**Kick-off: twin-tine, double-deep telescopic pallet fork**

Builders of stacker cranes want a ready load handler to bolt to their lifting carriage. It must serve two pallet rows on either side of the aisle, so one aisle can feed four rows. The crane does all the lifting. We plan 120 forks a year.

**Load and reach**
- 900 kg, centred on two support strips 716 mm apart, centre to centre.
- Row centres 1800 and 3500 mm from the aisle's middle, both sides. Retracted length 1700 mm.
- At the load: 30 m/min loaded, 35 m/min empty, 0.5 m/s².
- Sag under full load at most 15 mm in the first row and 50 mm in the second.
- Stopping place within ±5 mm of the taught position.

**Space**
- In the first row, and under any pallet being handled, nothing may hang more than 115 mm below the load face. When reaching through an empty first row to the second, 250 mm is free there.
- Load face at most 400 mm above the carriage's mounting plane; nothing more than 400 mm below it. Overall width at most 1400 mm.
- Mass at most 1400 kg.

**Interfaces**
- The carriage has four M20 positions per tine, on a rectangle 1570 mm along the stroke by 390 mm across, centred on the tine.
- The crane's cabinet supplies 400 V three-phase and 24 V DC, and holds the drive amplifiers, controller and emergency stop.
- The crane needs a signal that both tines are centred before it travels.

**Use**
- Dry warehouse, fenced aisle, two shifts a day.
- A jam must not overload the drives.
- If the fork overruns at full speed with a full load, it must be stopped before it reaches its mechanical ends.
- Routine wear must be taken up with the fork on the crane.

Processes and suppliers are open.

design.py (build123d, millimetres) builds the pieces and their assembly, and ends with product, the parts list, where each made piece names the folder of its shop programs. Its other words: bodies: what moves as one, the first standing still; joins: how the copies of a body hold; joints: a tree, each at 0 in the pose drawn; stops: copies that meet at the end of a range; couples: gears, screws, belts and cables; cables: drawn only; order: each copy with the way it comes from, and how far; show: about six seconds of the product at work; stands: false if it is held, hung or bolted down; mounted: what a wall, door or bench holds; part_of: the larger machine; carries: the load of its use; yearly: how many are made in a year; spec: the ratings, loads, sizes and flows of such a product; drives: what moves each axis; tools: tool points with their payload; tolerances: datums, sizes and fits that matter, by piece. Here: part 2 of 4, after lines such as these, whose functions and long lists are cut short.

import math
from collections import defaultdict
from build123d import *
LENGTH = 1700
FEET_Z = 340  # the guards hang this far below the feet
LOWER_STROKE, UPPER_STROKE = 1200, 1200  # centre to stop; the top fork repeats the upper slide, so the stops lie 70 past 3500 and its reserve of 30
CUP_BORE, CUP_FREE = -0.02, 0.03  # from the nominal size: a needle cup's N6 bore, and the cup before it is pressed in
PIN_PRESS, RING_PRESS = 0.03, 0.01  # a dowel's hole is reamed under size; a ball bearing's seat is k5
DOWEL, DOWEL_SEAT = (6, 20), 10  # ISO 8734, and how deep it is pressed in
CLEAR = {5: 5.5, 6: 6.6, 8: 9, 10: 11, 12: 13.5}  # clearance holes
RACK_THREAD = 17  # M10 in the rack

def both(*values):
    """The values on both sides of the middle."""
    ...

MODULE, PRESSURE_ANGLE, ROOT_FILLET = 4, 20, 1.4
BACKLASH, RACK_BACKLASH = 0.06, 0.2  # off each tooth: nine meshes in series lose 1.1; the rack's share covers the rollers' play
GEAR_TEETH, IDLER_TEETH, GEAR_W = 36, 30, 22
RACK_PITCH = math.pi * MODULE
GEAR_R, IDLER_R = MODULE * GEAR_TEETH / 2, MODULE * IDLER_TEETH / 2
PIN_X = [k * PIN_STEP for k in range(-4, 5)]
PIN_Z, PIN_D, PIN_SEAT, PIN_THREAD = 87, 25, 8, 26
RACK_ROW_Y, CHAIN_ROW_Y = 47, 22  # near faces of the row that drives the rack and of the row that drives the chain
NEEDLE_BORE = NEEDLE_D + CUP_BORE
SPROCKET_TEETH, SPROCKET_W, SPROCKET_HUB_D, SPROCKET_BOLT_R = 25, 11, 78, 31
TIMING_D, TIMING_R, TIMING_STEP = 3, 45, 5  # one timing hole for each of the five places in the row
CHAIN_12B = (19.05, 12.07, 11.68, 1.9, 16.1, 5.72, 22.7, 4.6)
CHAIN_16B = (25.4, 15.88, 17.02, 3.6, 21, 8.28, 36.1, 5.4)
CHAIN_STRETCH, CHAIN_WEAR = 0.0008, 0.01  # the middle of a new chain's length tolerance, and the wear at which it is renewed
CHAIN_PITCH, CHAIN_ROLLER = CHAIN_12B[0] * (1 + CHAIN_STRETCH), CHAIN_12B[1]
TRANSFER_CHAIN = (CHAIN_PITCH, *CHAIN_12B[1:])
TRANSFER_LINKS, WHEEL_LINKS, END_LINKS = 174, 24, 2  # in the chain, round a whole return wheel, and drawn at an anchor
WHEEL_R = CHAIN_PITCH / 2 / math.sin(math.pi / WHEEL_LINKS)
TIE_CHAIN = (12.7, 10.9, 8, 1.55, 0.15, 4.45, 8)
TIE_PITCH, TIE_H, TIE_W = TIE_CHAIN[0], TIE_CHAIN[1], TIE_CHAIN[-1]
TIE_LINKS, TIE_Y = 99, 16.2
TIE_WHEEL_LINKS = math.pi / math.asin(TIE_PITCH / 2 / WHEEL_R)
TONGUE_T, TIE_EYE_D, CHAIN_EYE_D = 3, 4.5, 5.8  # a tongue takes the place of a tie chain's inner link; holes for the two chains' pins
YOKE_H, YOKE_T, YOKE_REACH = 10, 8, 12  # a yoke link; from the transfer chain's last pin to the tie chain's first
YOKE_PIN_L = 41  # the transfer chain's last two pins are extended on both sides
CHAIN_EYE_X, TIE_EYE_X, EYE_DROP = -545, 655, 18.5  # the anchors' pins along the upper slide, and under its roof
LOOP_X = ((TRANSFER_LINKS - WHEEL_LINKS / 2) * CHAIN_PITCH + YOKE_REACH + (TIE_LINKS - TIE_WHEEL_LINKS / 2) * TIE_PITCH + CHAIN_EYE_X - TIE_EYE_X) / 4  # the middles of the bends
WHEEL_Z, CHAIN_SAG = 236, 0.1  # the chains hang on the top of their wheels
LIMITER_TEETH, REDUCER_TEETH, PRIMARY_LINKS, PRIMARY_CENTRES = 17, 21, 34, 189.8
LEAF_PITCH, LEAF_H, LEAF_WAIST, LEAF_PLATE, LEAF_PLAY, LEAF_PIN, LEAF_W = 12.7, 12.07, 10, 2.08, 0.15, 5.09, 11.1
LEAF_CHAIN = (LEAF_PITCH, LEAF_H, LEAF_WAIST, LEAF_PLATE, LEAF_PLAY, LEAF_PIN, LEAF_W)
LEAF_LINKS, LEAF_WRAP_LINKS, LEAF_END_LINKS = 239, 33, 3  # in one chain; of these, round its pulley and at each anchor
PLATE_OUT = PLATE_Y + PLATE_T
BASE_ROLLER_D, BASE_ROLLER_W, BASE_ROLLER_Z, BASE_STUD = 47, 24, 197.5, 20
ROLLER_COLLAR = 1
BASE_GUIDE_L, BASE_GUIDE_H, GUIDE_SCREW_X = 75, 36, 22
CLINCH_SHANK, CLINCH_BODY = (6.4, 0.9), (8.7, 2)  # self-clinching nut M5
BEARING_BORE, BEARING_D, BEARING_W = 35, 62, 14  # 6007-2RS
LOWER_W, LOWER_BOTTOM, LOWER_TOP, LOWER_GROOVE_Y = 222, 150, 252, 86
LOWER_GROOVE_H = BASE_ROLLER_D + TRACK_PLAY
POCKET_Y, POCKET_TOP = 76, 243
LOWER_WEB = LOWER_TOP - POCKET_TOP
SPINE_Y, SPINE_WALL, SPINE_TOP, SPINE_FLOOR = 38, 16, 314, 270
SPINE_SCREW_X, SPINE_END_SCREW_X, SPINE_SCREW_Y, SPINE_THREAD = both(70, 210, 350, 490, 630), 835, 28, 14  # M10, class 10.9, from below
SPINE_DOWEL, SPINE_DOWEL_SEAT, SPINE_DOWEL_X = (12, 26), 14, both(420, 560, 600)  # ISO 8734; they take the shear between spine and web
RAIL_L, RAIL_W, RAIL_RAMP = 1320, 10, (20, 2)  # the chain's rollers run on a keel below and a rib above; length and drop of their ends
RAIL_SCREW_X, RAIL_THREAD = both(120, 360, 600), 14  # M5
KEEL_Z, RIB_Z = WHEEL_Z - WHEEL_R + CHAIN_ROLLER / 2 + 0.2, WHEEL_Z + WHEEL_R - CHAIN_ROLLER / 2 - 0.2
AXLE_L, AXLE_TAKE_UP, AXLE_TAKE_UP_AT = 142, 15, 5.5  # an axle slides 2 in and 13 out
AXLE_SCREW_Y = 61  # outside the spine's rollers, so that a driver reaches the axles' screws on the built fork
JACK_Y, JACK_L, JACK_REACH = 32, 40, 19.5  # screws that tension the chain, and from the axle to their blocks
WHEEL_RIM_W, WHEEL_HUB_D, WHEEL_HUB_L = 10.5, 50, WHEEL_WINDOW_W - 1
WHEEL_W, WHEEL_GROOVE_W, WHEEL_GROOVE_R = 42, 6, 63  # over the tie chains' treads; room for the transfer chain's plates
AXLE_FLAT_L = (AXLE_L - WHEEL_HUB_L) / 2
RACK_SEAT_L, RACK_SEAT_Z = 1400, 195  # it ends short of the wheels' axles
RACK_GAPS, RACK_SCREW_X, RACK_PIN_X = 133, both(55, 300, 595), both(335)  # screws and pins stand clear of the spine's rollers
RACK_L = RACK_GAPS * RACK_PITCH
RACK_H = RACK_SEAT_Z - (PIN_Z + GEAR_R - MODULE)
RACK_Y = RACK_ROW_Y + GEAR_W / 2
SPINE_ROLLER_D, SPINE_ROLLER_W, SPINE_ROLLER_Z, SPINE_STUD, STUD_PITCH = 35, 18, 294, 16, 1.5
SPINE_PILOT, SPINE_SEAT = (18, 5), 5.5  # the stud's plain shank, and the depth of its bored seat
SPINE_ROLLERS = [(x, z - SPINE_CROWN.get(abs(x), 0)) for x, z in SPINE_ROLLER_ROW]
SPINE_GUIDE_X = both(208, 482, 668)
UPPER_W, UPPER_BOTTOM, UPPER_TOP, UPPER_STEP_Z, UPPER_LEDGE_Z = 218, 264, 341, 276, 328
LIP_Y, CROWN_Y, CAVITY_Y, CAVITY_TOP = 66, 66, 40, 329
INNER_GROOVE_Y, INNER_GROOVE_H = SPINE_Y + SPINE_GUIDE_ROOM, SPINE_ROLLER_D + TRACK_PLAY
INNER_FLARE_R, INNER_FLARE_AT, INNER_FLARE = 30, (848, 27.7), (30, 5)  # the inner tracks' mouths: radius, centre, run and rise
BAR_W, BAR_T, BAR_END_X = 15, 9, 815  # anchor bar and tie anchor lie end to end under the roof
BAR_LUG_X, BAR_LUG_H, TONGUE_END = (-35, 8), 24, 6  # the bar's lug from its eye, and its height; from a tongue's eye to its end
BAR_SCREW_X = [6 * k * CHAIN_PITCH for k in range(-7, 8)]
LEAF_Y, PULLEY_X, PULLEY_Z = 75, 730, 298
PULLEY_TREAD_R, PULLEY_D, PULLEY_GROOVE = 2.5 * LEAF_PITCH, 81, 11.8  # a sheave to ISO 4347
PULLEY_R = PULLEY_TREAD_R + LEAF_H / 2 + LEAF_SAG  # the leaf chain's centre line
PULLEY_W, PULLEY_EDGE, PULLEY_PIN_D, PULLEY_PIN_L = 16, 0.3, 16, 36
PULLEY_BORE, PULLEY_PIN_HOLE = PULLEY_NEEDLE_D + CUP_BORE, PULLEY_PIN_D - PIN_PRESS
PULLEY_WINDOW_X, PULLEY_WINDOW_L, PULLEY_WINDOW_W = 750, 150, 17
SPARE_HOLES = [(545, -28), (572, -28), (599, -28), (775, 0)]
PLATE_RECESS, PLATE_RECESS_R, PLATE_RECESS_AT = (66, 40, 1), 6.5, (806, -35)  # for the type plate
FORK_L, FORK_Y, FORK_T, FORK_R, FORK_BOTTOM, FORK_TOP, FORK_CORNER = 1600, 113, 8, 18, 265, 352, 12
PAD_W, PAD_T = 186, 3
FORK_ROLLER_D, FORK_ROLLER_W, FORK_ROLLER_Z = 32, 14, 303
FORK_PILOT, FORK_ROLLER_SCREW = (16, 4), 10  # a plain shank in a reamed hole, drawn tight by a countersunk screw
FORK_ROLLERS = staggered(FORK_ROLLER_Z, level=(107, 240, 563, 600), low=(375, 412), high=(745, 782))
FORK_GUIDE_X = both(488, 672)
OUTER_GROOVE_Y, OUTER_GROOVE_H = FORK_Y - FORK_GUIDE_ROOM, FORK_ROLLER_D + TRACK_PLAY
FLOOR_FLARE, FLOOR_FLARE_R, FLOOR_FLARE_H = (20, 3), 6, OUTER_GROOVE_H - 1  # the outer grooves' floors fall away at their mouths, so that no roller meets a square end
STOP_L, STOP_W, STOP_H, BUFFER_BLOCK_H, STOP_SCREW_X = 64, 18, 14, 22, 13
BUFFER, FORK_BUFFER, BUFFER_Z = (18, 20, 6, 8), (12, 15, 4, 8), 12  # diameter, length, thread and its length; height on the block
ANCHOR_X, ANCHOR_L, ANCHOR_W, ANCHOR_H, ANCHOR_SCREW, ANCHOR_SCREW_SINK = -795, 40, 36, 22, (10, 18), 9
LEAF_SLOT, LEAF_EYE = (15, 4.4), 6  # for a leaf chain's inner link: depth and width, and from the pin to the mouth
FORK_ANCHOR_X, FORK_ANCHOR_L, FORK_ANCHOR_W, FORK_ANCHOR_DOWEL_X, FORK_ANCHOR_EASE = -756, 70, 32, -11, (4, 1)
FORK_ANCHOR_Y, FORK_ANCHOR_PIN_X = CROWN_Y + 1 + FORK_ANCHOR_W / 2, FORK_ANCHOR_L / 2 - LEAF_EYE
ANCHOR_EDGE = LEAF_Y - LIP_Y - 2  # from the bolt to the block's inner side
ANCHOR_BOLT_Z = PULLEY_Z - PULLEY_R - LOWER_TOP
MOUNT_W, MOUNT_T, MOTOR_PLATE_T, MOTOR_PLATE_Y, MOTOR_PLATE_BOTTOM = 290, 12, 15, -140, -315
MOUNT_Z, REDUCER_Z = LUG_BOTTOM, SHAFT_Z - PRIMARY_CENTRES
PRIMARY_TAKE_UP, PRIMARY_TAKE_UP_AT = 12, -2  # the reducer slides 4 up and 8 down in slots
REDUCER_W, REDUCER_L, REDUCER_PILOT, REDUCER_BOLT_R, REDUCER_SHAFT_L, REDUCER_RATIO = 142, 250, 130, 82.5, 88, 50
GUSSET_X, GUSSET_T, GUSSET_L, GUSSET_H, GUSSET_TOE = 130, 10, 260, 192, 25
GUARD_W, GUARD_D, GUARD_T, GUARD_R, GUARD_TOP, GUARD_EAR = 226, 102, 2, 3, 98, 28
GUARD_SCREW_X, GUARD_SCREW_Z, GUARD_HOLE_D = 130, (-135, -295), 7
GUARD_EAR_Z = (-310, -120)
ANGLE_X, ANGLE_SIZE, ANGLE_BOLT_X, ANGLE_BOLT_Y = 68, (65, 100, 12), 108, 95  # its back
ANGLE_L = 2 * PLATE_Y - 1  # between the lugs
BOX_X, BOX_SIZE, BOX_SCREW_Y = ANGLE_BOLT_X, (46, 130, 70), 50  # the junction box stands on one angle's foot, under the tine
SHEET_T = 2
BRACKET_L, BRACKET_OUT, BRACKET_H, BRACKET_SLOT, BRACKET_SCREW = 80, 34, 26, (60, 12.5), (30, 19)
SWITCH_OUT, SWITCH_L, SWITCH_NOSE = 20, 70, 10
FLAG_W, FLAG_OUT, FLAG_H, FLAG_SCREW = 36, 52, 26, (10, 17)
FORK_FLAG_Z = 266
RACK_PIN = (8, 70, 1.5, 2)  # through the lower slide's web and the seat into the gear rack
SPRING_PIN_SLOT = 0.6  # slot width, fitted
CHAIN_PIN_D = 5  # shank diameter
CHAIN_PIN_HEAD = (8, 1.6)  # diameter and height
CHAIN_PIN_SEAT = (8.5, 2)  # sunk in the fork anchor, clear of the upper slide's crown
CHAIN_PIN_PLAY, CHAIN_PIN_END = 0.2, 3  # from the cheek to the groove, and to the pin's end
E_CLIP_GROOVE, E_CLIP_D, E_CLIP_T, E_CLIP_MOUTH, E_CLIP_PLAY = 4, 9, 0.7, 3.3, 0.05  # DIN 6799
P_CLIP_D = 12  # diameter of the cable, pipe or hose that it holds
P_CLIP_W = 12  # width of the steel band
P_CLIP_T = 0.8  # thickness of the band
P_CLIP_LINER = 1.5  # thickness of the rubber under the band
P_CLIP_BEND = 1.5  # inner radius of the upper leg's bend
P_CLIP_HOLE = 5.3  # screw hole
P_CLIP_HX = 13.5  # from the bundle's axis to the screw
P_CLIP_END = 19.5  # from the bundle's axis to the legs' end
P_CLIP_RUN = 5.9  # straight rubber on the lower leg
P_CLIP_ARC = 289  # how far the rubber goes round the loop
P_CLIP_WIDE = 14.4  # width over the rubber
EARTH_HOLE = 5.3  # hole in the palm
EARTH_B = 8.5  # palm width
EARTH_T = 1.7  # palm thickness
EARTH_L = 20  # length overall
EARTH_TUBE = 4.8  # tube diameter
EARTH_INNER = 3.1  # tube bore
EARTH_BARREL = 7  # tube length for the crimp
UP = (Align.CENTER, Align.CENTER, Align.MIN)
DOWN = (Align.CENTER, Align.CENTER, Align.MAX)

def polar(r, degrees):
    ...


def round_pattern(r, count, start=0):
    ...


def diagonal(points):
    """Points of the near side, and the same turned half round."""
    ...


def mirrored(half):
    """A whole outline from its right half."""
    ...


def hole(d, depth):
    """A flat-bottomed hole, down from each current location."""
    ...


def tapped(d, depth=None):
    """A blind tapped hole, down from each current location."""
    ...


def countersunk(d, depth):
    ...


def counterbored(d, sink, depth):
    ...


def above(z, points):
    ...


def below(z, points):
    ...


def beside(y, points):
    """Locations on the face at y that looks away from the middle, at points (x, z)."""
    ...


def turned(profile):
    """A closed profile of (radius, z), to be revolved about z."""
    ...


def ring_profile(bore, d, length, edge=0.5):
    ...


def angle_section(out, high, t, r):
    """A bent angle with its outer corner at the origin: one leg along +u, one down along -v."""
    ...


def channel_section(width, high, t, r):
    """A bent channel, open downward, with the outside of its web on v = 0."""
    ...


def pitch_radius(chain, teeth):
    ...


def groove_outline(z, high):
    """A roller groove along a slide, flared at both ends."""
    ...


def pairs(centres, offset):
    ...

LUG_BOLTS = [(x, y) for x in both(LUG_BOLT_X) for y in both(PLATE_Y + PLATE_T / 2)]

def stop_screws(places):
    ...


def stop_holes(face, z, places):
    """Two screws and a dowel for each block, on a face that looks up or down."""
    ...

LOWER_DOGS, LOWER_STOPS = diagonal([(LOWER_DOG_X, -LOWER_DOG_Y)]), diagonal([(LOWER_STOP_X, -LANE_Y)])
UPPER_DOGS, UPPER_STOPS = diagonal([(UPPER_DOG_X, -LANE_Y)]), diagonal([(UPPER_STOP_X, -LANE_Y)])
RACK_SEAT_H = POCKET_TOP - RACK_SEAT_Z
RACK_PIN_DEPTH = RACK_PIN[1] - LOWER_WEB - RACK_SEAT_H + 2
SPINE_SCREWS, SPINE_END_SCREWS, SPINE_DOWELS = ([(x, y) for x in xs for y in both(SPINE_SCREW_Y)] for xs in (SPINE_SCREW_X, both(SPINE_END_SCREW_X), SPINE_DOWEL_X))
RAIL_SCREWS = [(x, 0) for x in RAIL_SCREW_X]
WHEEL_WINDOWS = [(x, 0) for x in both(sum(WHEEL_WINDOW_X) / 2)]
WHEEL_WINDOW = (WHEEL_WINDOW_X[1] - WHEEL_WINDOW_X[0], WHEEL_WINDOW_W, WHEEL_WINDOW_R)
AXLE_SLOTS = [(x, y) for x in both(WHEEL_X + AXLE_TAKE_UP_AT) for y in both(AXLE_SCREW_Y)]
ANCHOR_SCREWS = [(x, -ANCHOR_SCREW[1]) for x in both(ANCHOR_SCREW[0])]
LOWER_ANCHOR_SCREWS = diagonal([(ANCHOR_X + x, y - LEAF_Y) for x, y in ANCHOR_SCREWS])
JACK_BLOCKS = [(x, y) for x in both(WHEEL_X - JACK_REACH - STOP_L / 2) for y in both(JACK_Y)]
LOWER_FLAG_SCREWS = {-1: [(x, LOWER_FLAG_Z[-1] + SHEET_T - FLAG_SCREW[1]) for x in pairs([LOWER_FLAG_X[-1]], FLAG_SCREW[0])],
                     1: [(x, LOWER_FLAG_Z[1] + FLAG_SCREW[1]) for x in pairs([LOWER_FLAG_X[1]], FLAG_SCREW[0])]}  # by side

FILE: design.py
def make_lower_slide():
    """A channel whose grooves are induction-hardened, and ground with its underside, on which the end rollers run. Spine, keel and rack seat are screwed to its web."""
    groove = groove_outline(BASE_ROLLER_Z, LOWER_GROOVE_H)
    with BuildPart() as slide:
        with BuildSketch(Plane.YZ):
            Polygon(*mirrored([(POCKET_Y, POCKET_TOP), (POCKET_Y, LOWER_BOTTOM), (LOWER_W / 2, LOWER_BOTTOM), (LOWER_W / 2, LOWER_TOP)]), align=None)
        extrude(amount=LENGTH / 2, both=True)
        for side in (Plane.XZ.offset(LOWER_GROOVE_Y), Plane.XZ.offset(-LOWER_W / 2)):
            extrude(side * groove, amount=LOWER_W / 2 - LOWER_GROOVE_Y, dir=(0, -1, 0), mode=Mode.SUBTRACT)
        with BuildSketch(Plane.XY.offset(LOWER_TOP)):  # windows for the return wheels, and slots that take up the chain's wear
            with Locations(*WHEEL_WINDOWS):
                RectangleRounded(*WHEEL_WINDOW)
            with Locations(*AXLE_SLOTS):
                SlotCenterToCenter(AXLE_TAKE_UP, CLEAR[8])
        extrude(amount=-LOWER_WEB, mode=Mode.SUBTRACT)
        with above(LOWER_TOP, SPINE_SCREWS):
            hole(CLEAR[10], LOWER_WEB)
        with below(POCKET_TOP, SPINE_END_SCREWS):  # flush, so that a key reaches the jack screws
            countersunk(10, LOWER_WEB)
        with above(LOWER_TOP, SPINE_DOWELS):
            hole(SPINE_DOWEL[0], LOWER_WEB)
        with above(LOWER_TOP, RAIL_SCREWS):
            countersunk(5, LOWER_WEB)
        with above(LOWER_TOP, [(x, RACK_Y) for x in RACK_SCREW_X]):
            countersunk(10, LOWER_WEB)
        with above(LOWER_TOP, [(x, RACK_Y) for x in RACK_PIN_X]):
            hole(RACK_PIN[0], LOWER_WEB)
        with above(LOWER_TOP, stop_screws(JACK_BLOCKS)):
            hole(6, LOWER_WEB)
        with above(LOWER_TOP, JACK_BLOCKS):
            hole(DOWEL[0] - PIN_PRESS, LOWER_WEB)
        with above(LOWER_TOP, LOWER_ANCHOR_SCREWS):
            tapped(8)
        stop_holes(above, LOWER_TOP, LOWER_STOPS)
        stop_holes(below, LOWER_BOTTOM, LOWER_DOGS)
        for side, flag_screws in LOWER_FLAG_SCREWS.items():
            with beside(side * LOWER_W / 2, flag_screws):
                tapped(5)
    return slide.part


SPINE_GUIDE_SCREWS = [(x, SPINE_ROLLER_Z) for x in pairs(SPINE_GUIDE_X, GUIDE_SCREW_X)]


def make_spine():
    """Carries the upper slide's rollers; the chain runs between its walls."""
    channel_y = SPINE_Y - SPINE_WALL
    with BuildPart() as spine:
        with BuildSketch(Plane.YZ):
            Polygon(*mirrored([(SPINE_Y, LOWER_TOP), (SPINE_Y, SPINE_TOP), (channel_y, SPINE_TOP), (channel_y, SPINE_FLOOR)]), align=None)
        extrude(amount=LENGTH / 2, both=True)
        with BuildSketch(Plane.XY.offset(LOWER_TOP)):
            with Locations(*WHEEL_WINDOWS):
                RectangleRounded(*WHEEL_WINDOW)
        extrude(amount=SPINE_FLOOR - LOWER_TOP, mode=Mode.SUBTRACT)
        with below(LOWER_TOP, SPINE_SCREWS + SPINE_END_SCREWS):
            tapped(10, SPINE_THREAD)
        with below(LOWER_TOP, SPINE_DOWELS):
            hole(SPINE_DOWEL[0] - PIN_PRESS, SPINE_DOWEL_SEAT + 2)
        with below(LOWER_TOP, RAIL_SCREWS):
            countersunk(5, SPINE_FLOOR - LOWER_TOP)
        for y in both(SPINE_Y):
            with beside(y, SPINE_ROLLERS):
                hole(SPINE_STUD, SPINE_WALL)
                hole(SPINE_PILOT[0], SPINE_SEAT)
            with beside(y, SPINE_GUIDE_SCREWS):
                tapped(4)
    return spine.part


KEEL_H, RIB_H = POCKET_TOP - KEEL_Z, RIB_Z - SPINE_FLOOR


def chain_rail(high):
    """Its back lies on z = 0; the chain's rollers run on its other edge, which is induction-hardened and ground."""
    end, (run, drop) = RAIL_L / 2, RAIL_RAMP
    with BuildPart() as rail:
        with BuildSketch(Plane.XZ):
            Polygon(*mirrored([(end, 0), (end, high - drop), (end - run, high)]), align=None)
        extrude(amount=RAIL_W / 2, both=True)
        with below(0, RAIL_SCREWS):
            tapped(5, RAIL_THREAD)
    return rail.part


def make_chain_keel():
    """Holds the chain's lower run in the sprockets."""
    return chain_rail(KEEL_H)


def make_chain_rib():
    """Carries the transfer chain's upper run."""
    return chain_rail(RIB_H)


def make_rack_seat():
    """Clamped between the lower slide's web and the gear rack; its height sets the mesh."""
    with BuildPart() as seat:
        Box(RACK_SEAT_L, GEAR_W, RACK_SEAT_H, align=UP)
        with above(RACK_SEAT_H, [(x, 0) for x in RACK_SCREW_X]):
            hole(CLEAR[10], RACK_SEAT_H)
        with above(RACK_SEAT_H, [(x, 0) for x in RACK_PIN_X]):
            hole(RACK_PIN[0], RACK_SEAT_H)
    return seat.part


def make_gear_rack():
    """Its back lies on z = 0 and its teeth point up; a gap is in the middle."""
    lean = math.tan(math.radians(PRESSURE_ANGLE))
    line, half = RACK_H - MODULE, (RACK_PITCH / 2 + RACK_BACKLASH) / 2
    with BuildPart() as rack:
        Box(RACK_L, GEAR_W, RACK_H, align=UP)
        with BuildSketch(Plane.XZ):
            with GridLocations(RACK_PITCH, 1, RACK_GAPS, 1):
                Polygon(*mirrored([(half - 1.25 * MODULE * lean, line - 1.25 * MODULE), (half + MODULE * lean, RACK_H)]), align=None)
        extrude(amount=GEAR_W / 2, both=True, mode=Mode.SUBTRACT)
        with below(0, [(x, 0) for x in RACK_SCREW_X]):
            tapped(10, RACK_THREAD)
        with below(0, [(x, 0) for x in RACK_PIN_X]):
            hole(RACK_PIN[0], RACK_PIN_DEPTH)
    return rack.part


WHEEL_TREAD_R, TIE_TREAD_R = (WHEEL_R - high / 2 - CHAIN_SAG for high in (CHAIN_ROLLER, TIE_H))
TIE_TREAD_Y = WHEEL_RIM_W / 2 + WHEEL_GROOVE_W
WHEEL_HALF = [(WHEEL_TREAD_R, WHEEL_RIM_W / 2 - 0.5), (WHEEL_TREAD_R - 0.5, WHEEL_RIM_W / 2), (WHEEL_GROOVE_R, WHEEL_RIM_W / 2), (WHEEL_GROOVE_R, TIE_TREAD_Y),
              (TIE_TREAD_R, TIE_TREAD_Y), (TIE_TREAD_R, WHEEL_W / 2 - 0.5), (TIE_TREAD_R - 0.5, WHEEL_W / 2), (WHEEL_HUB_D / 2, WHEEL_W / 2), (WHEEL_HUB_D / 2, WHEEL_HUB_L / 2),
              (NEEDLE_BORE / 2 + 0.5, WHEEL_HUB_L / 2), (NEEDLE_BORE / 2, WHEEL_HUB_L / 2 - 0.5)]


def make_return_wheel():
    """Toothless, so that the anchors can pass over it: the transfer chain's rollers run on its middle tread, the tie chains on the outer two."""
    section = turned(WHEEL_HALF + [(r, -z) for r, z in reversed(WHEEL_HALF)])
    with BuildPart() as wheel:
        revolve(section, Axis.Z)
    return wheel.part


AXLE_FLAT = POCKET_TOP - WHEEL_Z


def make_wheel_axle():
    """Two jack screws run across it and take the chain's pull; two more clamp its flats to the slide."""
    with BuildPart() as axle:
        Cylinder(PIN_D / 2, AXLE_L)
        chamfer(axle.edges().filter_by(GeomType.CIRCLE), 1)
        with Locations(*[(AXLE_FLAT, 0, z) for z in both((AXLE_L - AXLE_FLAT_L) / 2)]):
            Box(PIN_D, PIN_D, AXLE_FLAT_L, align=(Align.MIN, Align.CENTER, Align.CENTER), mode=Mode.SUBTRACT)
        with Locations(*[Pos(AXLE_FLAT, 0, z) * Rot(0, 90, 0) for z in both(AXLE_SCREW_Y)]):
            hole(8, PIN_D)
        with beside(PIN_D / 2, [(0, z) for z in both(JACK_Y)]):
            hole(8, PIN_D)
    return axle.part


PULLEY_WINDOWS = [(x, y) for x in both(PULLEY_WINDOW_X) for y in both(LEAF_Y)]

def make_upper_slide():
    """Its tracks are induction-hardened and ground."""
    groove = groove_outline(FORK_ROLLER_Z, OUTER_GROOVE_H)
    with BuildPart() as slide:
        with BuildSketch(Plane.YZ):
            Polygon(*mirrored([(CAVITY_Y, CAVITY_TOP), (CAVITY_Y, UPPER_BOTTOM), (LIP_Y, UPPER_BOTTOM), (LIP_Y, UPPER_STEP_Z), (UPPER_W / 2, UPPER_STEP_Z),
                               (UPPER_W / 2, UPPER_LEDGE_Z), (CROWN_Y, UPPER_LEDGE_Z), (CROWN_Y, UPPER_TOP)]), align=None)
            with Locations((0, SPINE_ROLLER_Z)):
                Rectangle(2 * INNER_GROOVE_Y, INNER_GROOVE_H, mode=Mode.SUBTRACT)
        extrude(amount=LENGTH / 2, both=True)
        for side in (Plane.XZ.offset(OUTER_GROOVE_Y), Plane.XZ.offset(-UPPER_W / 2)):
            extrude(side * groove, amount=UPPER_W / 2 - OUTER_GROOVE_Y, dir=(0, -1, 0), mode=Mode.SUBTRACT)
        for end, flank in ((end, flank) for end in (-1, 1) for flank in (-1, 1)):  # the inner tracks' mouths flare too
            way = Vector(end * INNER_FLARE[0], 0, flank * INNER_FLARE[1])
            with BuildSketch(Plane.XY.offset(SPINE_ROLLER_Z + flank * INNER_GROOVE_H / 2)):
                with Locations(*[(end * INNER_FLARE_AT[0], y) for y in both(INNER_FLARE_AT[1])]):
                    Circle(INNER_FLARE_R)
            extrude(amount=way.length, dir=way.normalized(), mode=Mode.SUBTRACT)
        for end, side in ((end, side) for end in (-1, 1) for side in (-1, 1)):  # and the outer grooves' floors
            way = Vector(end * FLOOR_FLARE[0], -side * FLOOR_FLARE[1], 0)
            with BuildSketch(Plane.XZ.offset(-side * OUTER_GROOVE_Y)):
                with Locations((end * LENGTH / 2, FORK_ROLLER_Z)):
                    RectangleRounded(2 * FLOOR_FLARE[0], FLOOR_FLARE_H, FLOOR_FLARE_R)
            extrude(amount=way.length, dir=way.normalized(), mode=Mode.SUBTRACT)
        with BuildSketch(Plane.XY.offset(UPPER_STEP_Z)):
            with Locations(*PULLEY_WINDOWS):
                SlotOverall(PULLEY_WINDOW_L, PULLEY_WINDOW_W)
        extrude(amount=UPPER_LEDGE_Z - UPPER_STEP_Z, mode=Mode.SUBTRACT)
        with BuildSketch(Plane.XY.offset(UPPER_TOP)):
            with Locations(PLATE_RECESS_AT):
                RectangleRounded(*PLATE_RECESS[:2], PLATE_RECESS_R)
        extrude(amount=-PLATE_RECESS[2], mode=Mode.SUBTRACT)
        for side in (-1, 1):
            with beside(side * OUTER_GROOVE_Y, [(-side * PULLEY_X, PULLEY_Z)]):
                hole(PULLEY_PIN_HOLE, OUTER_GROOVE_Y - INNER_GROOVE_Y)
        with above(UPPER_TOP, [(x, 0) for x in BAR_SCREW_X]):
            countersunk(6, UPPER_TOP - CAVITY_TOP)
        with above(UPPER_TOP, SPARE_HOLES):
            hole(CLEAR[6], UPPER_TOP - CAVITY_TOP)
        stop_holes(above, UPPER_LEDGE_Z, UPPER_STOPS)
        stop_holes(below, UPPER_STEP_Z, UPPER_DOGS)
    return slide.part


BAR_JOINT_X = TIE_EYE_X - TONGUE_END
ANCHOR_BAR_SCREWS = [(x, 0) for x in BAR_SCREW_X if x < BAR_JOINT_X]
TIE_ANCHOR_SCREWS = [(x - BAR_JOINT_X, 0) for x in BAR_SCREW_X if x > BAR_JOINT_X]
TIE_ANCHOR_L, TIE_ANCHOR_W, TIE_ANCHOR_GAP = BAR_END_X - BAR_JOINT_X, 2 * TIE_Y + TONGUE_T, 2 * TIE_Y - TONGUE_T
YOKE_PINS = [(-CHAIN_PITCH, 0), (0, 0)]
YOKE_Y = TIE_Y + TONGUE_T / 2  # a yoke link's outer face
YOKE_GROOVE_Y = YOKE_Y + CHAIN_PIN_PLAY


def make_anchor_bar():
    """Its back lies on z = 0. The transfer chain's first link is riveted to its lug, and the tie anchor pulls against its end."""
    with BuildPart() as bar:
        with BuildSketch(Plane.XZ):
            with Locations((-BAR_END_X, 0)):
                Rectangle(BAR_END_X + BAR_JOINT_X, BAR_T, align=(Align.MIN, Align.MIN))
            with Locations((CHAIN_EYE_X + BAR_LUG_X[0], 0)):
                Rectangle(BAR_LUG_X[1] - BAR_LUG_X[0], BAR_LUG_H, align=(Align.MIN, Align.MIN))
        extrude(amount=BAR_W / 2, both=True)
        with beside(BAR_W / 2, [(CHAIN_EYE_X, EYE_DROP)]):
            hole(CHAIN_EYE_D, BAR_W)
        with below(0, ANCHOR_BAR_SCREWS):
            tapped(6)
    return bar.part


def make_tie_anchor():
    """A channel astride the transfer chain, its back on z = 0; a tie chain is riveted to each of its two tongues."""
    with BuildPart() as anchor:
        with BuildSketch(Plane.YZ):
            Polygon(*mirrored([(TIE_ANCHOR_W / 2, 0), (TIE_ANCHOR_W / 2, BAR_LUG_H), (TIE_ANCHOR_GAP / 2, BAR_LUG_H), (TIE_ANCHOR_GAP / 2, BAR_T)]), align=None)
        extrude(amount=TIE_ANCHOR_L)
        with beside(TIE_ANCHOR_W / 2, [(TONGUE_END, EYE_DROP)]):
            hole(TIE_EYE_D, TIE_ANCHOR_W)
        with below(0, TIE_ANCHOR_SCREWS):
            hole(6, BAR_T)
    return anchor.part


def make_yoke_link():
    """One sits on each side of the transfer chain, on its two extended pins; a tie chain is riveted to its tongue. Its outer face lies on z = 0."""
    with BuildPart() as link:
        with BuildSketch():
            with Locations(((YOKE_REACH - CHAIN_PITCH) / 2, 0)):
                SlotCenterToCenter(YOKE_REACH + CHAIN_PITCH, YOKE_H)
        extrude(amount=YOKE_T)
        with Locations((YOKE_REACH, 0, TONGUE_T)):
            Box(2 * TONGUE_END, 2 * YOKE_H, YOKE_T, align=UP, mode=Mode.SUBTRACT)
        with above(YOKE_T, YOKE_PINS):
            hole(CHAIN_EYE_D, YOKE_T)
        with above(TONGUE_T, [(YOKE_REACH, 0)]):
            hole(TIE_EYE_D, TONGUE_T)
    return link.part


def make_chain_pulley():
    section = turned(ring_profile(PULLEY_BORE, PULLEY_D, PULLEY_W, PULLEY_EDGE))
    with BuildPart() as pulley:
        revolve(section, Axis.Z)
        with BuildSketch(Plane.XY.offset((PULLEY_W - PULLEY_GROOVE) / 2)):
            Circle(PULLEY_D)
            Circle(PULLEY_TREAD_R, mode=Mode.SUBTRACT)
        extrude(amount=PULLEY_GROOVE, mode=Mode.SUBTRACT)
    return pulley.part


FORK_OUT = FORK_Y + FORK_T
FORK_ANCHOR_SCREW_X = pairs([FORK_ANCHOR_DOWEL_X], STOP_SCREW_X)
FORK_ANCHOR_DOWELS = diagonal([(FORK_ANCHOR_X + FORK_ANCHOR_DOWEL_X, -FORK_ANCHOR_Y)])
FORK_FLAG_SCREWS = [(x, FORK_FLAG_Z + FLAG_SCREW[1]) for x in both(FLAG_SCREW[0])]


def make_top_fork():
    section = channel_section(2 * FORK_OUT, FORK_TOP - FORK_BOTTOM, FORK_T, FORK_R)
    with BuildPart() as fork:
        extrude(Plane.YZ * Pos(0, FORK_TOP) * section, amount=FORK_L / 2, both=True)
        chamfer([e for e in fork.edges().filter_by(Axis.Y) if abs(e.center().Z - FORK_BOTTOM) < 0.01], FORK_CORNER)
        for y in both(FORK_OUT):
            with beside(y, FORK_ROLLERS):  # no nuts, which would catch a pallet
                hole(FORK_PILOT[0], FORK_T)
                countersunk(FORK_ROLLER_SCREW, FORK_T)
            with beside(y, [(x, FORK_ROLLER_Z) for x in pairs(FORK_GUIDE_X, GUIDE_SCREW_X)]):
                hole(4, FORK_T)
        with beside(-FORK_OUT, FORK_FLAG_SCREWS):
            hole(5, FORK_T)
        with above(FORK_TOP, stop_screws(FORK_ANCHOR_DOWELS)):
            hole(6, FORK_T)
        with above(FORK_TOP, FORK_ANCHOR_DOWELS):
            hole(DOWEL[0] - PIN_PRESS, FORK_T)
    return fork.part


def make_pad():
    with BuildPart() as pad:
        with BuildSketch():
            RectangleRounded(FORK_L, PAD_W, 2)
        extrude(amount=PAD_T)
    return pad.part


STOP_BLOCK, BUFFER_BLOCK = (STOP_H, FORK_BUFFER, STOP_H / 2 + 1), (BUFFER_BLOCK_H, BUFFER, BUFFER_Z)
BUFFER_THREAD = 10


def stop_block(high, buffer, buffer_z):
    """Its +x end is tapped for a buffer, the other is plain."""
    with BuildPart() as block:
        Box(STOP_L, STOP_W, high, align=UP)
        with above(high, [(x, 0) for x in both(STOP_SCREW_X)]):
            countersunk(6, high)
        Hole(DOWEL[0] / 2)
        with Locations(Pos(STOP_L / 2, 0, buffer_z) * Rot(0, 90, 0)):
            tapped(buffer[2], BUFFER_THREAD)
    return block.part


def make_stop_block():
    """The top fork's stop, and the abutment of a jack screw."""
    return stop_block(*STOP_BLOCK)


def make_buffer_block():
    """Stop and dog of the two slides."""
    return stop_block(*BUFFER_BLOCK)


def make_anchor_block():
    """Holds a leaf chain's anchor bolt, which lies on y = 0, between two nuts."""
    with BuildPart() as block:
        with Locations((0, ANCHOR_EDGE, 0)):
            Box(ANCHOR_L, ANCHOR_W, ANCHOR_H, align=(Align.CENTER, Align.MAX, Align.MIN))
        with above(ANCHOR_H, ANCHOR_SCREWS):
            counterbored(8, ANCHOR_SCREW_SINK, ANCHOR_H)
        with Locations(Pos(ANCHOR_L / 2, 0, ANCHOR_BOLT_Z) * Rot(0, 90, 0)):
            hole(CLEAR[8], ANCHOR_L)
    return block.part


FORK_ANCHOR_SLOT_Y = LEAF_Y - FORK_ANCHOR_Y
FORK_ANCHOR_PIN_Z = FORK_TOP - FORK_T - PULLEY_Z - PULLEY_R


def make_fork_anchor():
    """A clevis for the leaf chain's inner link, with cheeks of 5.8 and 21.8; it is also the top fork's dog."""
    with BuildPart() as block:
        with BuildSketch():
            Rectangle(FORK_ANCHOR_L, FORK_ANCHOR_W)
            with Locations((FORK_ANCHOR_L / 2, FORK_ANCHOR_SLOT_Y)):
                SlotOverall(2 * LEAF_SLOT[0], LEAF_SLOT[1], mode=Mode.SUBTRACT)
        extrude(amount=STOP_H)
        with Locations((0, FORK_ANCHOR_W / 2, 0)):  # clear of the fork's bend
            Box(FORK_ANCHOR_L, 2 * FORK_ANCHOR_EASE[0], 2 * FORK_ANCHOR_EASE[1], mode=Mode.SUBTRACT)
        with above(STOP_H, [(x, 0) for x in FORK_ANCHOR_SCREW_X]):
            countersunk(6, STOP_H)
        with above(STOP_H, [(FORK_ANCHOR_DOWEL_X, 0)]):
            hole(DOWEL[0], STOP_H)
        with beside(-FORK_ANCHOR_W / 2, [(FORK_ANCHOR_PIN_X, FORK_ANCHOR_PIN_Z)]):
            hole(CHAIN_PIN_D + 0.1, FORK_ANCHOR_W)
            hole(*CHAIN_PIN_SEAT)
    return block.part


# ---------------------------------------------------------------- Drive brackets, guards, switches

MOUNT_L = PLATE_OUT + 10 - MOTOR_PLATE_Y
MOUNT_Y = MOTOR_PLATE_Y + MOUNT_L / 2
ANGLE_BOLTS, BOX_SCREWS = [(ANGLE_BOLT_X, y) for y in both(ANGLE_BOLT_Y)], [(BOX_X, y) for y in both(BOX_SCREW_Y)]
MOTOR_PLATE_H = MOUNT_Z - MOTOR_PLATE_BOTTOM
REDUCER_BOLTS = round_pattern(REDUCER_BOLT_R, 4, 45)
GUARD_SCREWS = [(x, z - REDUCER_Z) for x in both(GUARD_SCREW_X) for z in GUARD_SCREW_Z]
GUSSET_OUTLINE = [(0, -10), (0, -GUSSET_H), (GUSSET_TOE, -GUSSET_H), (GUSSET_L, -GUSSET_TOE), (GUSSET_L, 0), (10, 0)]
GUSSET_WINDOW = [(35, -55), (35, -135), (148, -55)]


def make_mount_plate():
    """Bolts under two lugs."""
    with BuildPart() as plate:
        with BuildSketch():
            with Locations((0, MOUNT_Y)):
                Rectangle(MOUNT_W, MOUNT_L)
            with Locations(*LUG_BOLTS):
                Circle(CLEAR[10] / 2, mode=Mode.SUBTRACT)
            with Locations(*diagonal(ANGLE_BOLTS)):
                Circle(CLEAR[12] / 2, mode=Mode.SUBTRACT)
            with Locations(*diagonal(BOX_SCREWS)):
                Circle(CLEAR[6] / 2, mode=Mode.SUBTRACT)
        extrude(amount=-MOUNT_T)
    return plate.part


def make_drive_angle():
    """One stands on the mount plate at each side of the pinion: they close its well, stiffen the plate and centre it between the lugs."""
    foot, high, wall = ANGLE_SIZE
    with BuildPart() as angle:
        with BuildSketch(Plane.XZ):
            with Locations((ANGLE_X, 0)):
                Polygon((0, 0), (foot, 0), (foot, wall), (wall, wall), (wall, high), (0, high), align=None)
        extrude(amount=ANGLE_L / 2, both=True)
        with above(wall, ANGLE_BOLTS):
            hole(CLEAR[12], wall)
        with above(wall, BOX_SCREWS):
            hole(CLEAR[6], wall)
    return angle.part


def make_motor_plate():
    """Seat and slots are those of a size 142 planetary reducer, which slides in them to tension the primary chain."""
    with BuildPart() as plate:
        with BuildSketch():
            with Locations((0, MOTOR_PLATE_BOTTOM + MOTOR_PLATE_H / 2 - REDUCER_Z)):
                RectangleRounded(MOUNT_W, MOTOR_PLATE_H, 6)
            with Locations((0, PRIMARY_TAKE_UP_AT)):
                SlotCenterToCenter(PRIMARY_TAKE_UP, REDUCER_PILOT, rotation=90, mode=Mode.SUBTRACT)
                with Locations(*REDUCER_BOLTS):
                    SlotCenterToCenter(PRIMARY_TAKE_UP, CLEAR[12], rotation=90, mode=Mode.SUBTRACT)
            with Locations(*GUARD_SCREWS):
                Circle(6 / 2, mode=Mode.SUBTRACT)
        extrude(amount=MOTOR_PLATE_T)
    return plate.part


def gusset_outline():
    with BuildSketch() as outline:
        Polygon(*GUSSET_WINDOW, align=None)
        fillet(outline.vertices(), 8)
        window = outline.sketch
        Polygon(*GUSSET_OUTLINE, align=None, mode=Mode.REPLACE)
        add(window, mode=Mode.SUBTRACT)
    return outline.sketch


def make_gusset():
    outline = gusset_outline()
    with BuildPart() as gusset:
        extrude(outline, amount=GUSSET_T, dir=(0, 0, 1))
    return gusset.part


GUARD_H = GUARD_TOP + FEET_Z
GUARD_Z = GUARD_TOP - GUARD_H / 2
GUARD_BEND = GUARD_R + GUARD_T
GUARD_RELIEF = GUARD_BEND + 1  # the walls end this far short of the corners


def make_guard():
    """Folded hot from smoked sheet. Its front lies on z = 0, and y is the height."""
    tall, wide = GUARD_H - 2 * GUARD_RELIEF, GUARD_W - 2 * GUARD_RELIEF
    sides = channel_section(GUARD_W, GUARD_D - GUARD_BEND, GUARD_T, GUARD_R)
    ends = channel_section(GUARD_H, GUARD_D - GUARD_BEND, GUARD_T, GUARD_R)
    ear = Pos(GUARD_W / 2 - GUARD_T, -GUARD_D) * Rot(180, 0, 0) * angle_section(GUARD_EAR + GUARD_T, 2 * GUARD_BEND, GUARD_T, GUARD_R)
    with BuildPart() as guard:
        extrude(Plane.XZ * sides, amount=tall / 2, both=True)
        extrude(Plane.YZ * ends, amount=wide / 2, both=True)
        for plane in (Plane.XZ.offset(GUARD_Z - GUARD_EAR_Z[0]), Plane((0, GUARD_EAR_Z[0] - GUARD_Z, 0), (-1, 0, 0), (0, 1, 0))):
            extrude(plane * ear, amount=GUARD_EAR_Z[1] - GUARD_EAR_Z[0], dir=(0, 1, 0))
        with above(GUARD_T - GUARD_D, [(x, z - GUARD_Z) for x in both(GUARD_SCREW_X) for z in GUARD_SCREW_Z]):
            hole(GUARD_HOLE_D, GUARD_T)
    return guard.part


def sheet_angle(length, out, high, screw):
    """The leg with the screws lies against y = 0, the other stands out to +y with its top on z = 0."""
    section = angle_section(out, high, SHEET_T, SHEET_T)
    with BuildPart() as angle:
        extrude(Plane.YZ * section, amount=length / 2, both=True)
        with beside(SHEET_T, [(x, -screw[1]) for x in both(screw[0])]):
            hole(CLEAR[5], SHEET_T)
    return angle.part


def make_switch_bracket():
    angle = sheet_angle(BRACKET_L, BRACKET_OUT, BRACKET_H, BRACKET_SCREW)
    with BuildPart() as bracket:
        add(angle)
        with BuildSketch():
            with Locations((0, SWITCH_OUT)):
                SlotOverall(*BRACKET_SLOT)
        extrude(amount=-SHEET_T, mode=Mode.SUBTRACT)
    return bracket.part


def make_flag():
    return sheet_angle(FLAG_W, FLAG_OUT, FLAG_H, FLAG_SCREW)


# ---------------------------------------------------------------- Bought parts

def make_screw(standard, d, length):
    with BuildPart() as screw:
        Cylinder(d / 2, length, align=DOWN)
        top = 0
        if standard == "ISO4762":
            top = d
            Cylinder({3: 5.5, 6: 10, 8: 13, 10: 16, 12: 18}[d] / 2, top, align=UP)
        elif standard == "ISO7380":
            head, top = {5: 9.5, 6: 10.5, 8: 14, 10: 17.5}[d], 0.55 * d
            Cylinder(head / 2, top, align=UP)
            fillet(screw.edges().sort_by(Axis.Z)[-1], 0.8 * top)
        elif standard == "ISO10642":
            Cone(d / 2, 1.12 * d, 0.62 * d, align=DOWN)
        with BuildSketch(Plane.XY.offset(top)):
            RegularPolygon((0.4 if standard == "ISO4762" else 0.28) * d, 6, major_radius=False)
        extrude(amount=-0.4 * d, mode=Mode.SUBTRACT)
    return screw.part


def make_hex_bolt(d, length, flats, high):
    with BuildPart() as bolt:
        with BuildSketch():
            RegularPolygon(flats / 2, 6, major_radius=False)
        extrude(amount=high)
        Cylinder(d / 2, length, align=DOWN)
    return bolt.part


def make_shoulder_screw(shoulder, grip, d, length, head, high):
    """The shoulder's end bears on z = 0."""
    with BuildPart() as screw:
        Cylinder(d / 2, length, align=DOWN)
        Cylinder(shoulder / 2, grip, align=UP)
        with Locations((0, 0, grip)):
            Cylinder(head / 2, high, align=UP)
        with BuildSketch(Plane.XY.offset(grip + high)):
            RegularPolygon(shoulder / 4, 6, major_radius=False)
        extrude(amount=-0.4 * shoulder, mode=Mode.SUBTRACT)
    return screw.part


def make_clinch_nut():
    with BuildPart() as nut:
        Cylinder(CLINCH_SHANK[0] / 2, CLINCH_SHANK[1], align=DOWN)
        Cylinder(CLINCH_BODY[0] / 2, CLINCH_BODY[1], align=UP)
        Hole(5 / 2)
    return nut.part


def make_spring_pin(d, length, wall, taper):
    with BuildPart() as pin:
        with Locations((0, 0, -length / 2)):
            Cylinder(d / 2, length)
            chamfer(pin.edges().filter_by(GeomType.CIRCLE), taper, wall / 2)
            Cylinder(d / 2 - wall, length, mode=Mode.SUBTRACT)
        with Locations((0, -d / 2, -length / 2)):
            Box(SPRING_PIN_SLOT, d, length, mode=Mode.SUBTRACT)
    return pin.part


def make_chain_pin(grip):
    """The head's underside lies on z = 0."""
    with BuildPart() as pin:
        Cylinder(CHAIN_PIN_D / 2, grip + CHAIN_PIN_END, align=DOWN)
        chamfer(pin.faces().sort_by(Axis.Z)[0].edges(), 0.5)
        Cylinder(CHAIN_PIN_HEAD[0] / 2, CHAIN_PIN_HEAD[1], align=UP)
        with BuildSketch(Plane.XY.offset(-grip - CHAIN_PIN_PLAY)):
            Circle(CHAIN_PIN_D)
            Circle(E_CLIP_GROOVE / 2, mode=Mode.SUBTRACT)
        extrude(amount=-E_CLIP_T - E_CLIP_PLAY, mode=Mode.SUBTRACT)
    return pin.part


def make_e_clip():
    """It opens toward +x."""
    with BuildPart() as clip:
        with BuildSketch():
            Circle(E_CLIP_D / 2)
            Circle(E_CLIP_GROOVE / 2, mode=Mode.SUBTRACT)
            Rectangle(E_CLIP_D, E_CLIP_MOUTH, align=(Align.MIN, Align.CENTER), mode=Mode.SUBTRACT)
        extrude(amount=E_CLIP_T)
    return clip.part


def make_buffer(d, length, stud, stud_length):
    """Its steel foot stands on z = 0, the stud points to -z."""
    with BuildPart() as buffer:
        Cylinder(d / 2, length, align=UP)
        fillet(buffer.edges().sort_by(Axis.Z)[-1], 1)
        Cylinder(stud / 2, stud_length, align=DOWN)
    return buffer.part


def make_p_clip_band():
    r, b = P_CLIP_D / 2 + P_CLIP_LINER + P_CLIP_T / 2, P_CLIP_BEND + P_CLIP_T / 2  # to the middle of the band: the loop, the upper leg's bend
    zl, zu = r + P_CLIP_T / 2, 1.5 * P_CLIP_T + 0.2
    fall = math.asin((zl - zu - b) / (r + b))
    xb = (r + b) * math.cos(fall)
    deg = math.degrees(fall)
    with BuildPart() as band:
        with BuildLine(Plane.XZ) as path:
            Line((P_CLIP_END, P_CLIP_T / 2), (0, P_CLIP_T / 2))
            CenterArc((0, zl), r, -90, -270 - deg)
            CenterArc((xb, zu + b), b, 180 - deg, 90 + deg)
            Line((xb, zu), (P_CLIP_END, zu))
        with BuildSketch(Plane(origin=(P_CLIP_END, 0, P_CLIP_T / 2), x_dir=(0, 1, 0), z_dir=(-1, 0, 0))):
            Rectangle(P_CLIP_W, P_CLIP_T)
        sweep(path=path.line)
        with Locations((P_CLIP_HX, 0)):
            Cylinder(P_CLIP_HOLE / 2, 10, mode=Mode.SUBTRACT)
        fillet(band.edges().filter_by(Axis.Z).group_by(Axis.X)[-1], 0.4 * P_CLIP_W)  # the legs' rounded ends
    return band.part


def make_p_clip_liner():
    r = P_CLIP_D / 2 + P_CLIP_LINER  # the band's inside
    zl = r + P_CLIP_T
    with BuildPart() as liner:
        with BuildSketch(Plane.YZ) as channel:  # a channel that grips the band's edges
            with Locations((0, (P_CLIP_T + P_CLIP_LINER - 0.8) / 2)):
                Rectangle(P_CLIP_WIDE, P_CLIP_T + P_CLIP_LINER + 0.8)
            with Locations((0, P_CLIP_T / 2)):
                Rectangle(P_CLIP_W + 0.1, P_CLIP_T + 0.1, mode=Mode.SUBTRACT)
            with Locations((0, -0.5)):
                Rectangle(P_CLIP_W - 4, 1.2, mode=Mode.SUBTRACT)
        extrude(amount=P_CLIP_RUN)
        revolve(channel.sketch, axis=Axis((0, 0, zl), (0, 1, 0)), revolution_arc=P_CLIP_ARC)
        split(bisect_by=Plane.XY)  # the screw presses the lips flat on the face below
    return liner.part


def make_earth_lug():
    end = EARTH_L - EARTH_B / 2
    with BuildPart() as lug:
        with BuildSketch():
            Circle(EARTH_B / 2)
            with Locations((EARTH_B / 4, 0)):
                Rectangle(EARTH_B / 2 + 0.2, EARTH_B)
            Circle(EARTH_HOLE / 2, mode=Mode.SUBTRACT)
        extrude(amount=EARTH_T)
        with BuildSketch(Plane.YZ.offset(EARTH_B / 2)):  # the flat palm opens into the tube
            with Locations((0, EARTH_T / 2)):
                RectangleRounded(EARTH_B, EARTH_T, 0.2 * EARTH_T)
        with BuildSketch(Plane.YZ.offset(end - EARTH_BARREL)):
            with Locations((0, EARTH_TUBE / 2)):
                RectangleRounded(EARTH_TUBE, EARTH_TUBE, EARTH_TUBE / 2 - 0.02)  # as good as round
        loft()
        with BuildSketch(Plane.YZ.offset(end - EARTH_BARREL)):
            with Locations((0, EARTH_TUBE / 2)):
                Circle(EARTH_TUBE / 2)
        extrude(amount=EARTH_BARREL)
        with BuildSketch(Plane.YZ.offset(end)):
            with Locations((0, EARTH_TUBE / 2)):
                Circle(EARTH_INNER / 2)
        extrude(amount=-EARTH_BARREL, mode=Mode.SUBTRACT)
        with Locations((end - EARTH_BARREL + 1.3, 0, EARTH_TUBE)):
            Cylinder(0.8, EARTH_TUBE, mode=Mode.SUBTRACT)  # to see that the wire is home
    return lug.part


def make_nut(d, flats, high):
    with BuildPart() as nut:
        with BuildSketch():
            RegularPolygon(flats / 2, 6, major_radius=False)
            Circle(d / 2, mode=Mode.SUBTRACT)
        extrude(amount=high)
    return nut.part


def make_key(wide, high, long):
    """Its floor lies on x = 0, its length along z."""
    with BuildPart() as key:
        with BuildSketch(Plane.YZ):
            SlotOverall(long, wide, rotation=90)
        extrude(amount=high)
    return key.part


def make_dowel(d, length):
    with BuildPart() as dowel:
        Cylinder(d / 2, length, align=UP)
        chamfer(dowel.edges().filter_by(GeomType.CIRCLE), d / 12)
    return dowel.part


def make_ring(bore, d, wide):
    section = turned(ring_profile(bore, d, wide, 0.3))
    with BuildPart() as ring:
        revolve(section, Axis.Z)
    return ring.part


def make_needle_cup(shaft, d, wide):
    """A drawn cup with its needles."""
    return make_ring(shaft + 0.03, d + CUP_FREE, wide)


BALL_ROW_R, BALL_D = 24.25, 8


def bearing_ring(bore, d, mode, room):
    ring = make_ring(bore, d, BEARING_W)
    with BuildPart() as race:
        add(ring)
        with Locations((0, 0, BEARING_W / 2)):
            Torus(BALL_ROW_R, BALL_D / 2 + room, mode=mode)
    return race.part


def make_bearing_inner_ring():
    """With the row of balls."""
    return bearing_ring(BEARING_BORE, 45, Mode.ADD, 0)


def make_bearing_outer_ring():
    return bearing_ring(53, BEARING_D, Mode.SUBTRACT, 0.02)


def roller_profile(d, wide):
    """(radius, z) from the collar, which bears on z = 0, over the tyre to the axis; stud and tyre are one piece"""
    top = ROLLER_COLLAR + wide
    return [(0.38 * d, 0), (0.38 * d, ROLLER_COLLAR), (d / 2, ROLLER_COLLAR), (d / 2, top - 1), (d / 2 - 1, top), (0.33 * d, top), (0.33 * d, top - 1), (0, top - 1)]


def make_track_roller(d, wide, stud, stud_length, pilot=None):
    """A stud-type needle roller; the stud points to -z."""
    shank = [(stud / 2, -pilot[1]), (pilot[0] / 2 - 0.01, -pilot[1]), (pilot[0] / 2 - 0.01, 0)] if pilot else [(stud / 2, 0)]
    section = turned([(0, -stud_length), (stud / 2, -stud_length), *shank, *roller_profile(d, wide)])
    with BuildPart() as roller:
        revolve(section, Axis.Z)
        with BuildSketch(Plane.XY.offset(ROLLER_COLLAR + wide)):
            RegularPolygon(stud / 4, 6, major_radius=False)
        extrude(amount=-7, mode=Mode.SUBTRACT)
    return roller.part


def make_fork_roller():
    """Its hollow stud is tapped right through, and sunk clear of the screw's head."""
    r, long, bore = FORK_PILOT[0] / 2 - 0.01, FORK_PILOT[1], FORK_ROLLER_SCREW / 2
    section = turned([(bore, r - 0.5 - bore - long), (r - 0.5, -long), (r, -long), (r, 0), *roller_profile(FORK_ROLLER_D, FORK_ROLLER_W)[:-1], (bore, FORK_ROLLER_W)])
    with BuildPart() as roller:
        revolve(section, Axis.Z)
    return roller.part


def chain_pins(chain, teeth, centres, links, start=0.0):
    """The pins of a loop round wheels at the origin and at x = centres, clockwise; the first is start pitches along the upper run."""
    pitch = chain[0]
    r1, r2 = (pitch_radius(chain, n) for n in teeth)
    lean = math.degrees(math.asin((r1 - r2) / centres))
    run, wrap = centres * math.cos(math.radians(lean)) / pitch, teeth[1] * (0.5 - lean / 180)
    pins = []
    for s in (start + k for k in range(links)):
        if s < run:
            pin = Vector(polar(r1, 90 - lean)) + Vector(polar(s * pitch, -lean))
        elif s < run + wrap:
            pin = Vector(centres, 0) + Vector(polar(r2, 90 - lean - (s - run) * 360 / teeth[1]))
        elif s < 2 * run + wrap:
            pin = Vector(centres, 0) + Vector(polar(r2, lean - 90)) - Vector(polar((s - run - wrap) * pitch, lean))
        else:
            pin = Vector(polar(r1, lean - 90 - (s - 2 * run - wrap) * 360 / teeth[0]))
        pins.append(pin)
    return pins

# The transfer chain from the top of the +x wheel to its yoke links; from there, turned half round, a tie chain to the top of the other wheel
TRANSFER_RUN = (LOOP_X + UPPER_STROKE - CHAIN_EYE_X) / CHAIN_PITCH  # pitches from the anchor to the wheel
TRANSFER_PINS = chain_pins(TRANSFER_CHAIN, (WHEEL_LINKS, WHEEL_LINKS), 2 * LOOP_X, TRANSFER_LINKS + 1, 2 * LOOP_X / CHAIN_PITCH - TRANSFER_RUN)[math.ceil(TRANSFER_RUN):]
YOKE_X = TRANSFER_PINS[-1].X - LOOP_X
TIE_RUN = (LOOP_X - UPPER_STROKE + TIE_EYE_X) / TIE_PITCH
TIE_PINS = chain_pins(TIE_CHAIN, (TIE_WHEEL_LINKS, TIE_WHEEL_LINKS), 2 * LOOP_X, TIE_LINKS + 1 - math.ceil(TIE_RUN), (LOOP_X - YOKE_X + YOKE_REACH) / TIE_PITCH)
PRIMARY_PINS = chain_pins(CHAIN_16B, (LIMITER_TEETH, REDUCER_TEETH), PRIMARY_CENTRES, PRIMARY_LINKS)
TOP_PIN, LOW_PIN = min(PRIMARY_PINS, key=lambda p: p.X), max(PRIMARY_PINS, key=lambda p: p.X) - Vector(PRIMARY_CENTRES, 0)
TOP_PIN_TURN, LOW_PIN_TURN = (math.degrees(math.atan2(p.Y, p.X)) for p in (TOP_PIN, LOW_PIN))

# The teeth's phases as drawn: the large gears of the rack row follow the rack, and the sprockets the transfer chain.
GEAR_RATIO = GEAR_TEETH / IDLER_TEETH
SPROCKET_DEGREES = 360 / SPROCKET_TEETH / CHAIN_PITCH  # for a millimetre of chain
HALF_WORN_DEGREES = 360 / SPROCKET_TEETH / CHAIN_12B[0] / (1 + CHAIN_WEAR / 2)
LOWER_RUN_X = YOKE_X - LOWER_STROKE
RACK_TURN = -math.degrees(LOWER_STROKE / GEAR_R)
RACK_SHAFT_TURN = RACK_TURN * GEAR_RATIO
CHAIN_TURNS = [LOWER_RUN_X * SPROCKET_DEGREES - 90 + 360 * n / SPROCKET_TEETH for n in range(SPROCKET_TEETH)]
CHAIN_TURN, CHAIN_SHAFT_TURN = min(((turn, turn * GEAR_RATIO + 360 * n / IDLER_TEETH) for turn in CHAIN_TURNS for n in range(IDLER_TEETH)),
                                   key=lambda turns: abs(math.remainder(turns[1] + RACK_SHAFT_TURN - 180, 360 / LIMITER_TEETH)))

# Each row: its near face, the turn of its large gears, the pin of its driven idler, the turn of its shaft
ROWS = {"rack": (RACK_ROW_Y, RACK_TURN, 1, RACK_SHAFT_TURN), "chain": (CHAIN_ROW_Y, CHAIN_TURN, 7, CHAIN_SHAFT_TURN)}


def gear_turn(row, k):
    """Each large gear of the chain row is set on the tooth that puts its sprocket in the middle of its setting range when the chain is half worn."""
    turn = ROWS[row][1]
    if k % 2:
        return 180 / IDLER_TEETH - turn * GEAR_RATIO
    wanted = turn - PIN_X[k] * HALF_WORN_DEGREES
    choices = [turn + 360 * n / GEAR_TEETH for n in range(GEAR_TEETH if row == "chain" else 1)]
    return min(choices, key=lambda a: abs(math.remainder(a - wanted, 360 / SPROCKET_TEETH)))


def setting_turn(k):
    """How far from the middle of its range a sprocket is set for a new chain."""
    return math.remainder(CHAIN_TURN - PIN_X[k] * SPROCKET_DEGREES - gear_turn("chain", k), 360 / SPROCKET_TEETH)


TIMING_HOLES = [polar(TIMING_R + n * TIMING_STEP, -90 - gear_turn("chain", k)) for n, k in enumerate(range(0, len(PIN_X), 2))]


def links_between(pins):
    return [Location((p + q) / 2, (0, 0, math.degrees(math.atan2(q.Y - p.Y, q.X - p.X)))) for p, q in zip(pins, pins[1:])]


def roller_links(chain, pins, links):
    """The first of the links is an inner one."""
    pitch, roller, inner, plate, high, pin, pin_length, _ = chain
    with BuildPart() as run:
        for layer, places in enumerate((links[::2], links[1::2])):
            for z in (inner / 2 + layer * plate, -inner / 2 - (layer + 1) * plate):
                with BuildSketch(Plane.XY.offset(z)):
                    with Locations(*places):
                        SlotCenterToCenter(pitch, high - layer)
                extrude(amount=plate)
        with Locations(*pins):
            Cylinder(roller / 2, inner)
            Cylinder(pin / 2, pin_length)
    return run.part


def make_roller_chain(chain, pins):
    """The connecting link, with its longer pins and their clip, lies on the second wheel."""
    pitch, _, inner, plate, _, pin, pin_length, longer = chain
    links, joint = links_between(pins + pins[:1]), len(pins) // 4 * 2 - 3
    run = roller_links(chain, pins, links)
    with BuildPart() as loop:
        add(run)
        with Locations(*pins[joint:joint + 2]):
            Cylinder(pin / 2, pin_length / 2 + longer, align=UP)
        with BuildSketch(Plane.XY.offset(inner / 2 + 2 * plate)):
            with Locations(links[joint]):
                SlotCenterToCenter(pitch, 2 * pin)
        extrude(amount=plate / 2)
    return loop.part


def make_transfer_chain():
    """The links round the wheel and along the lower run. It ends in an inner link, on two extended pins that are grooved for clips."""
    *_, pin, _, _ = TRANSFER_CHAIN
    run = roller_links(TRANSFER_CHAIN, TRANSFER_PINS, links_between(TRANSFER_PINS[::-1]))
    with BuildPart() as chain:
        add(run)
        with Locations(*TRANSFER_PINS[-2:]):
            Cylinder(pin / 2, YOKE_PIN_L)
        for side in (-1, 1):
            with BuildSketch(Plane.XY.offset(side * YOKE_GROOVE_Y)):
                with Locations(*TRANSFER_PINS[-2:]):
                    Circle(pin)
                    Circle(E_CLIP_GROOVE / 2, mode=Mode.SUBTRACT)
            extrude(amount=side * (E_CLIP_T + E_CLIP_PLAY), mode=Mode.SUBTRACT)
    return chain.part


def make_transfer_chain_end():
    """The links at the anchor bar; the pin through its lug lies on the z axis."""
    *_, pin, pin_length, _ = TRANSFER_CHAIN
    pins = [Vector(k * CHAIN_PITCH, 0) for k in range(END_LINKS + 1)]
    run = roller_links(TRANSFER_CHAIN, pins[1:], links_between(pins[::-1]))
    with BuildPart() as end:
        add(run)
        Cylinder(pin / 2, pin_length)
    return end.part


def leaf_links(size, pins, riveted, first_inner=0):
    """Laced 2 x 2."""
    pitch, high, waist, leaf, play, pin, wide = size
    links = links_between(pins)
    inner, outer = links[first_inner::2], links[1 - first_inner::2]
    with BuildSketch() as plate:
        Rectangle(pitch, waist)
        with Locations(*[(x, 0) for x in both(pitch / 2)]):
            Circle(high / 2)
    with BuildPart() as chain:
        for places, z, thick in ((inner, -leaf, 2 * leaf), (outer, leaf + play, leaf), (outer, -2 * leaf - play, leaf)):
            with BuildSketch(Plane.XY.offset(z)):
                with Locations(*places):
                    add(plate.sketch)
            extrude(amount=thick)
        with Locations(*riveted):
            Cylinder(pin / 2, wide)
    return chain.part


def make_tie_chain():
    """The links along the lower run and round the wheel, from the outer link at the yoke."""
    return leaf_links(TIE_CHAIN, TIE_PINS, TIE_PINS, first_inner=1)


def make_tie_chain_end():
    """The links at the tie anchor; the pin through its tongue lies on the z axis."""
    pins = [Vector(-k * TIE_PITCH, 0) for k in range(END_LINKS + 1)]
    return leaf_links(TIE_CHAIN, pins, pins, first_inner=1)


LEAF_TURN = 2 * math.degrees(math.asin(LEAF_PITCH / 2 / PULLEY_R))  # of one link on the pulley
LEAF_BENT = [Vector(polar(PULLEY_R, (k - 4.5) * LEAF_TURN)) for k in range(10)]
LEAF_TAILS = [[Vector(LEAF_BENT[0].X - k * LEAF_PITCH, y) for k in range(1, (LEAF_WRAP_LINKS - len(LEAF_BENT) + 3) // 2)] for y in both(PULLEY_R)]
LEAF_TAIL_X, LEAF_END_X = LEAF_TAILS[0][-1].X - LEAF_H / 2, LEAF_END_LINKS * LEAF_PITCH + LEAF_H / 2


def make_leaf_chain():
    """The links round a pulley on the z axis; its two runs leave toward -x."""
    pins = LEAF_TAILS[0][::-1] + LEAF_BENT + LEAF_TAILS[1]
    return leaf_links(LEAF_CHAIN, pins, pins)


def make_leaf_chain_end():
    """The links at an anchor, whose pin lies on the z axis."""
    pins = [Vector(k * LEAF_PITCH, 0) for k in range(LEAF_END_LINKS + 1)]
    links = leaf_links(LEAF_CHAIN, pins, pins[1:])
    with BuildPart() as end:
        add(links)
        Hole(LEAF_PIN / 2)
    return end.part
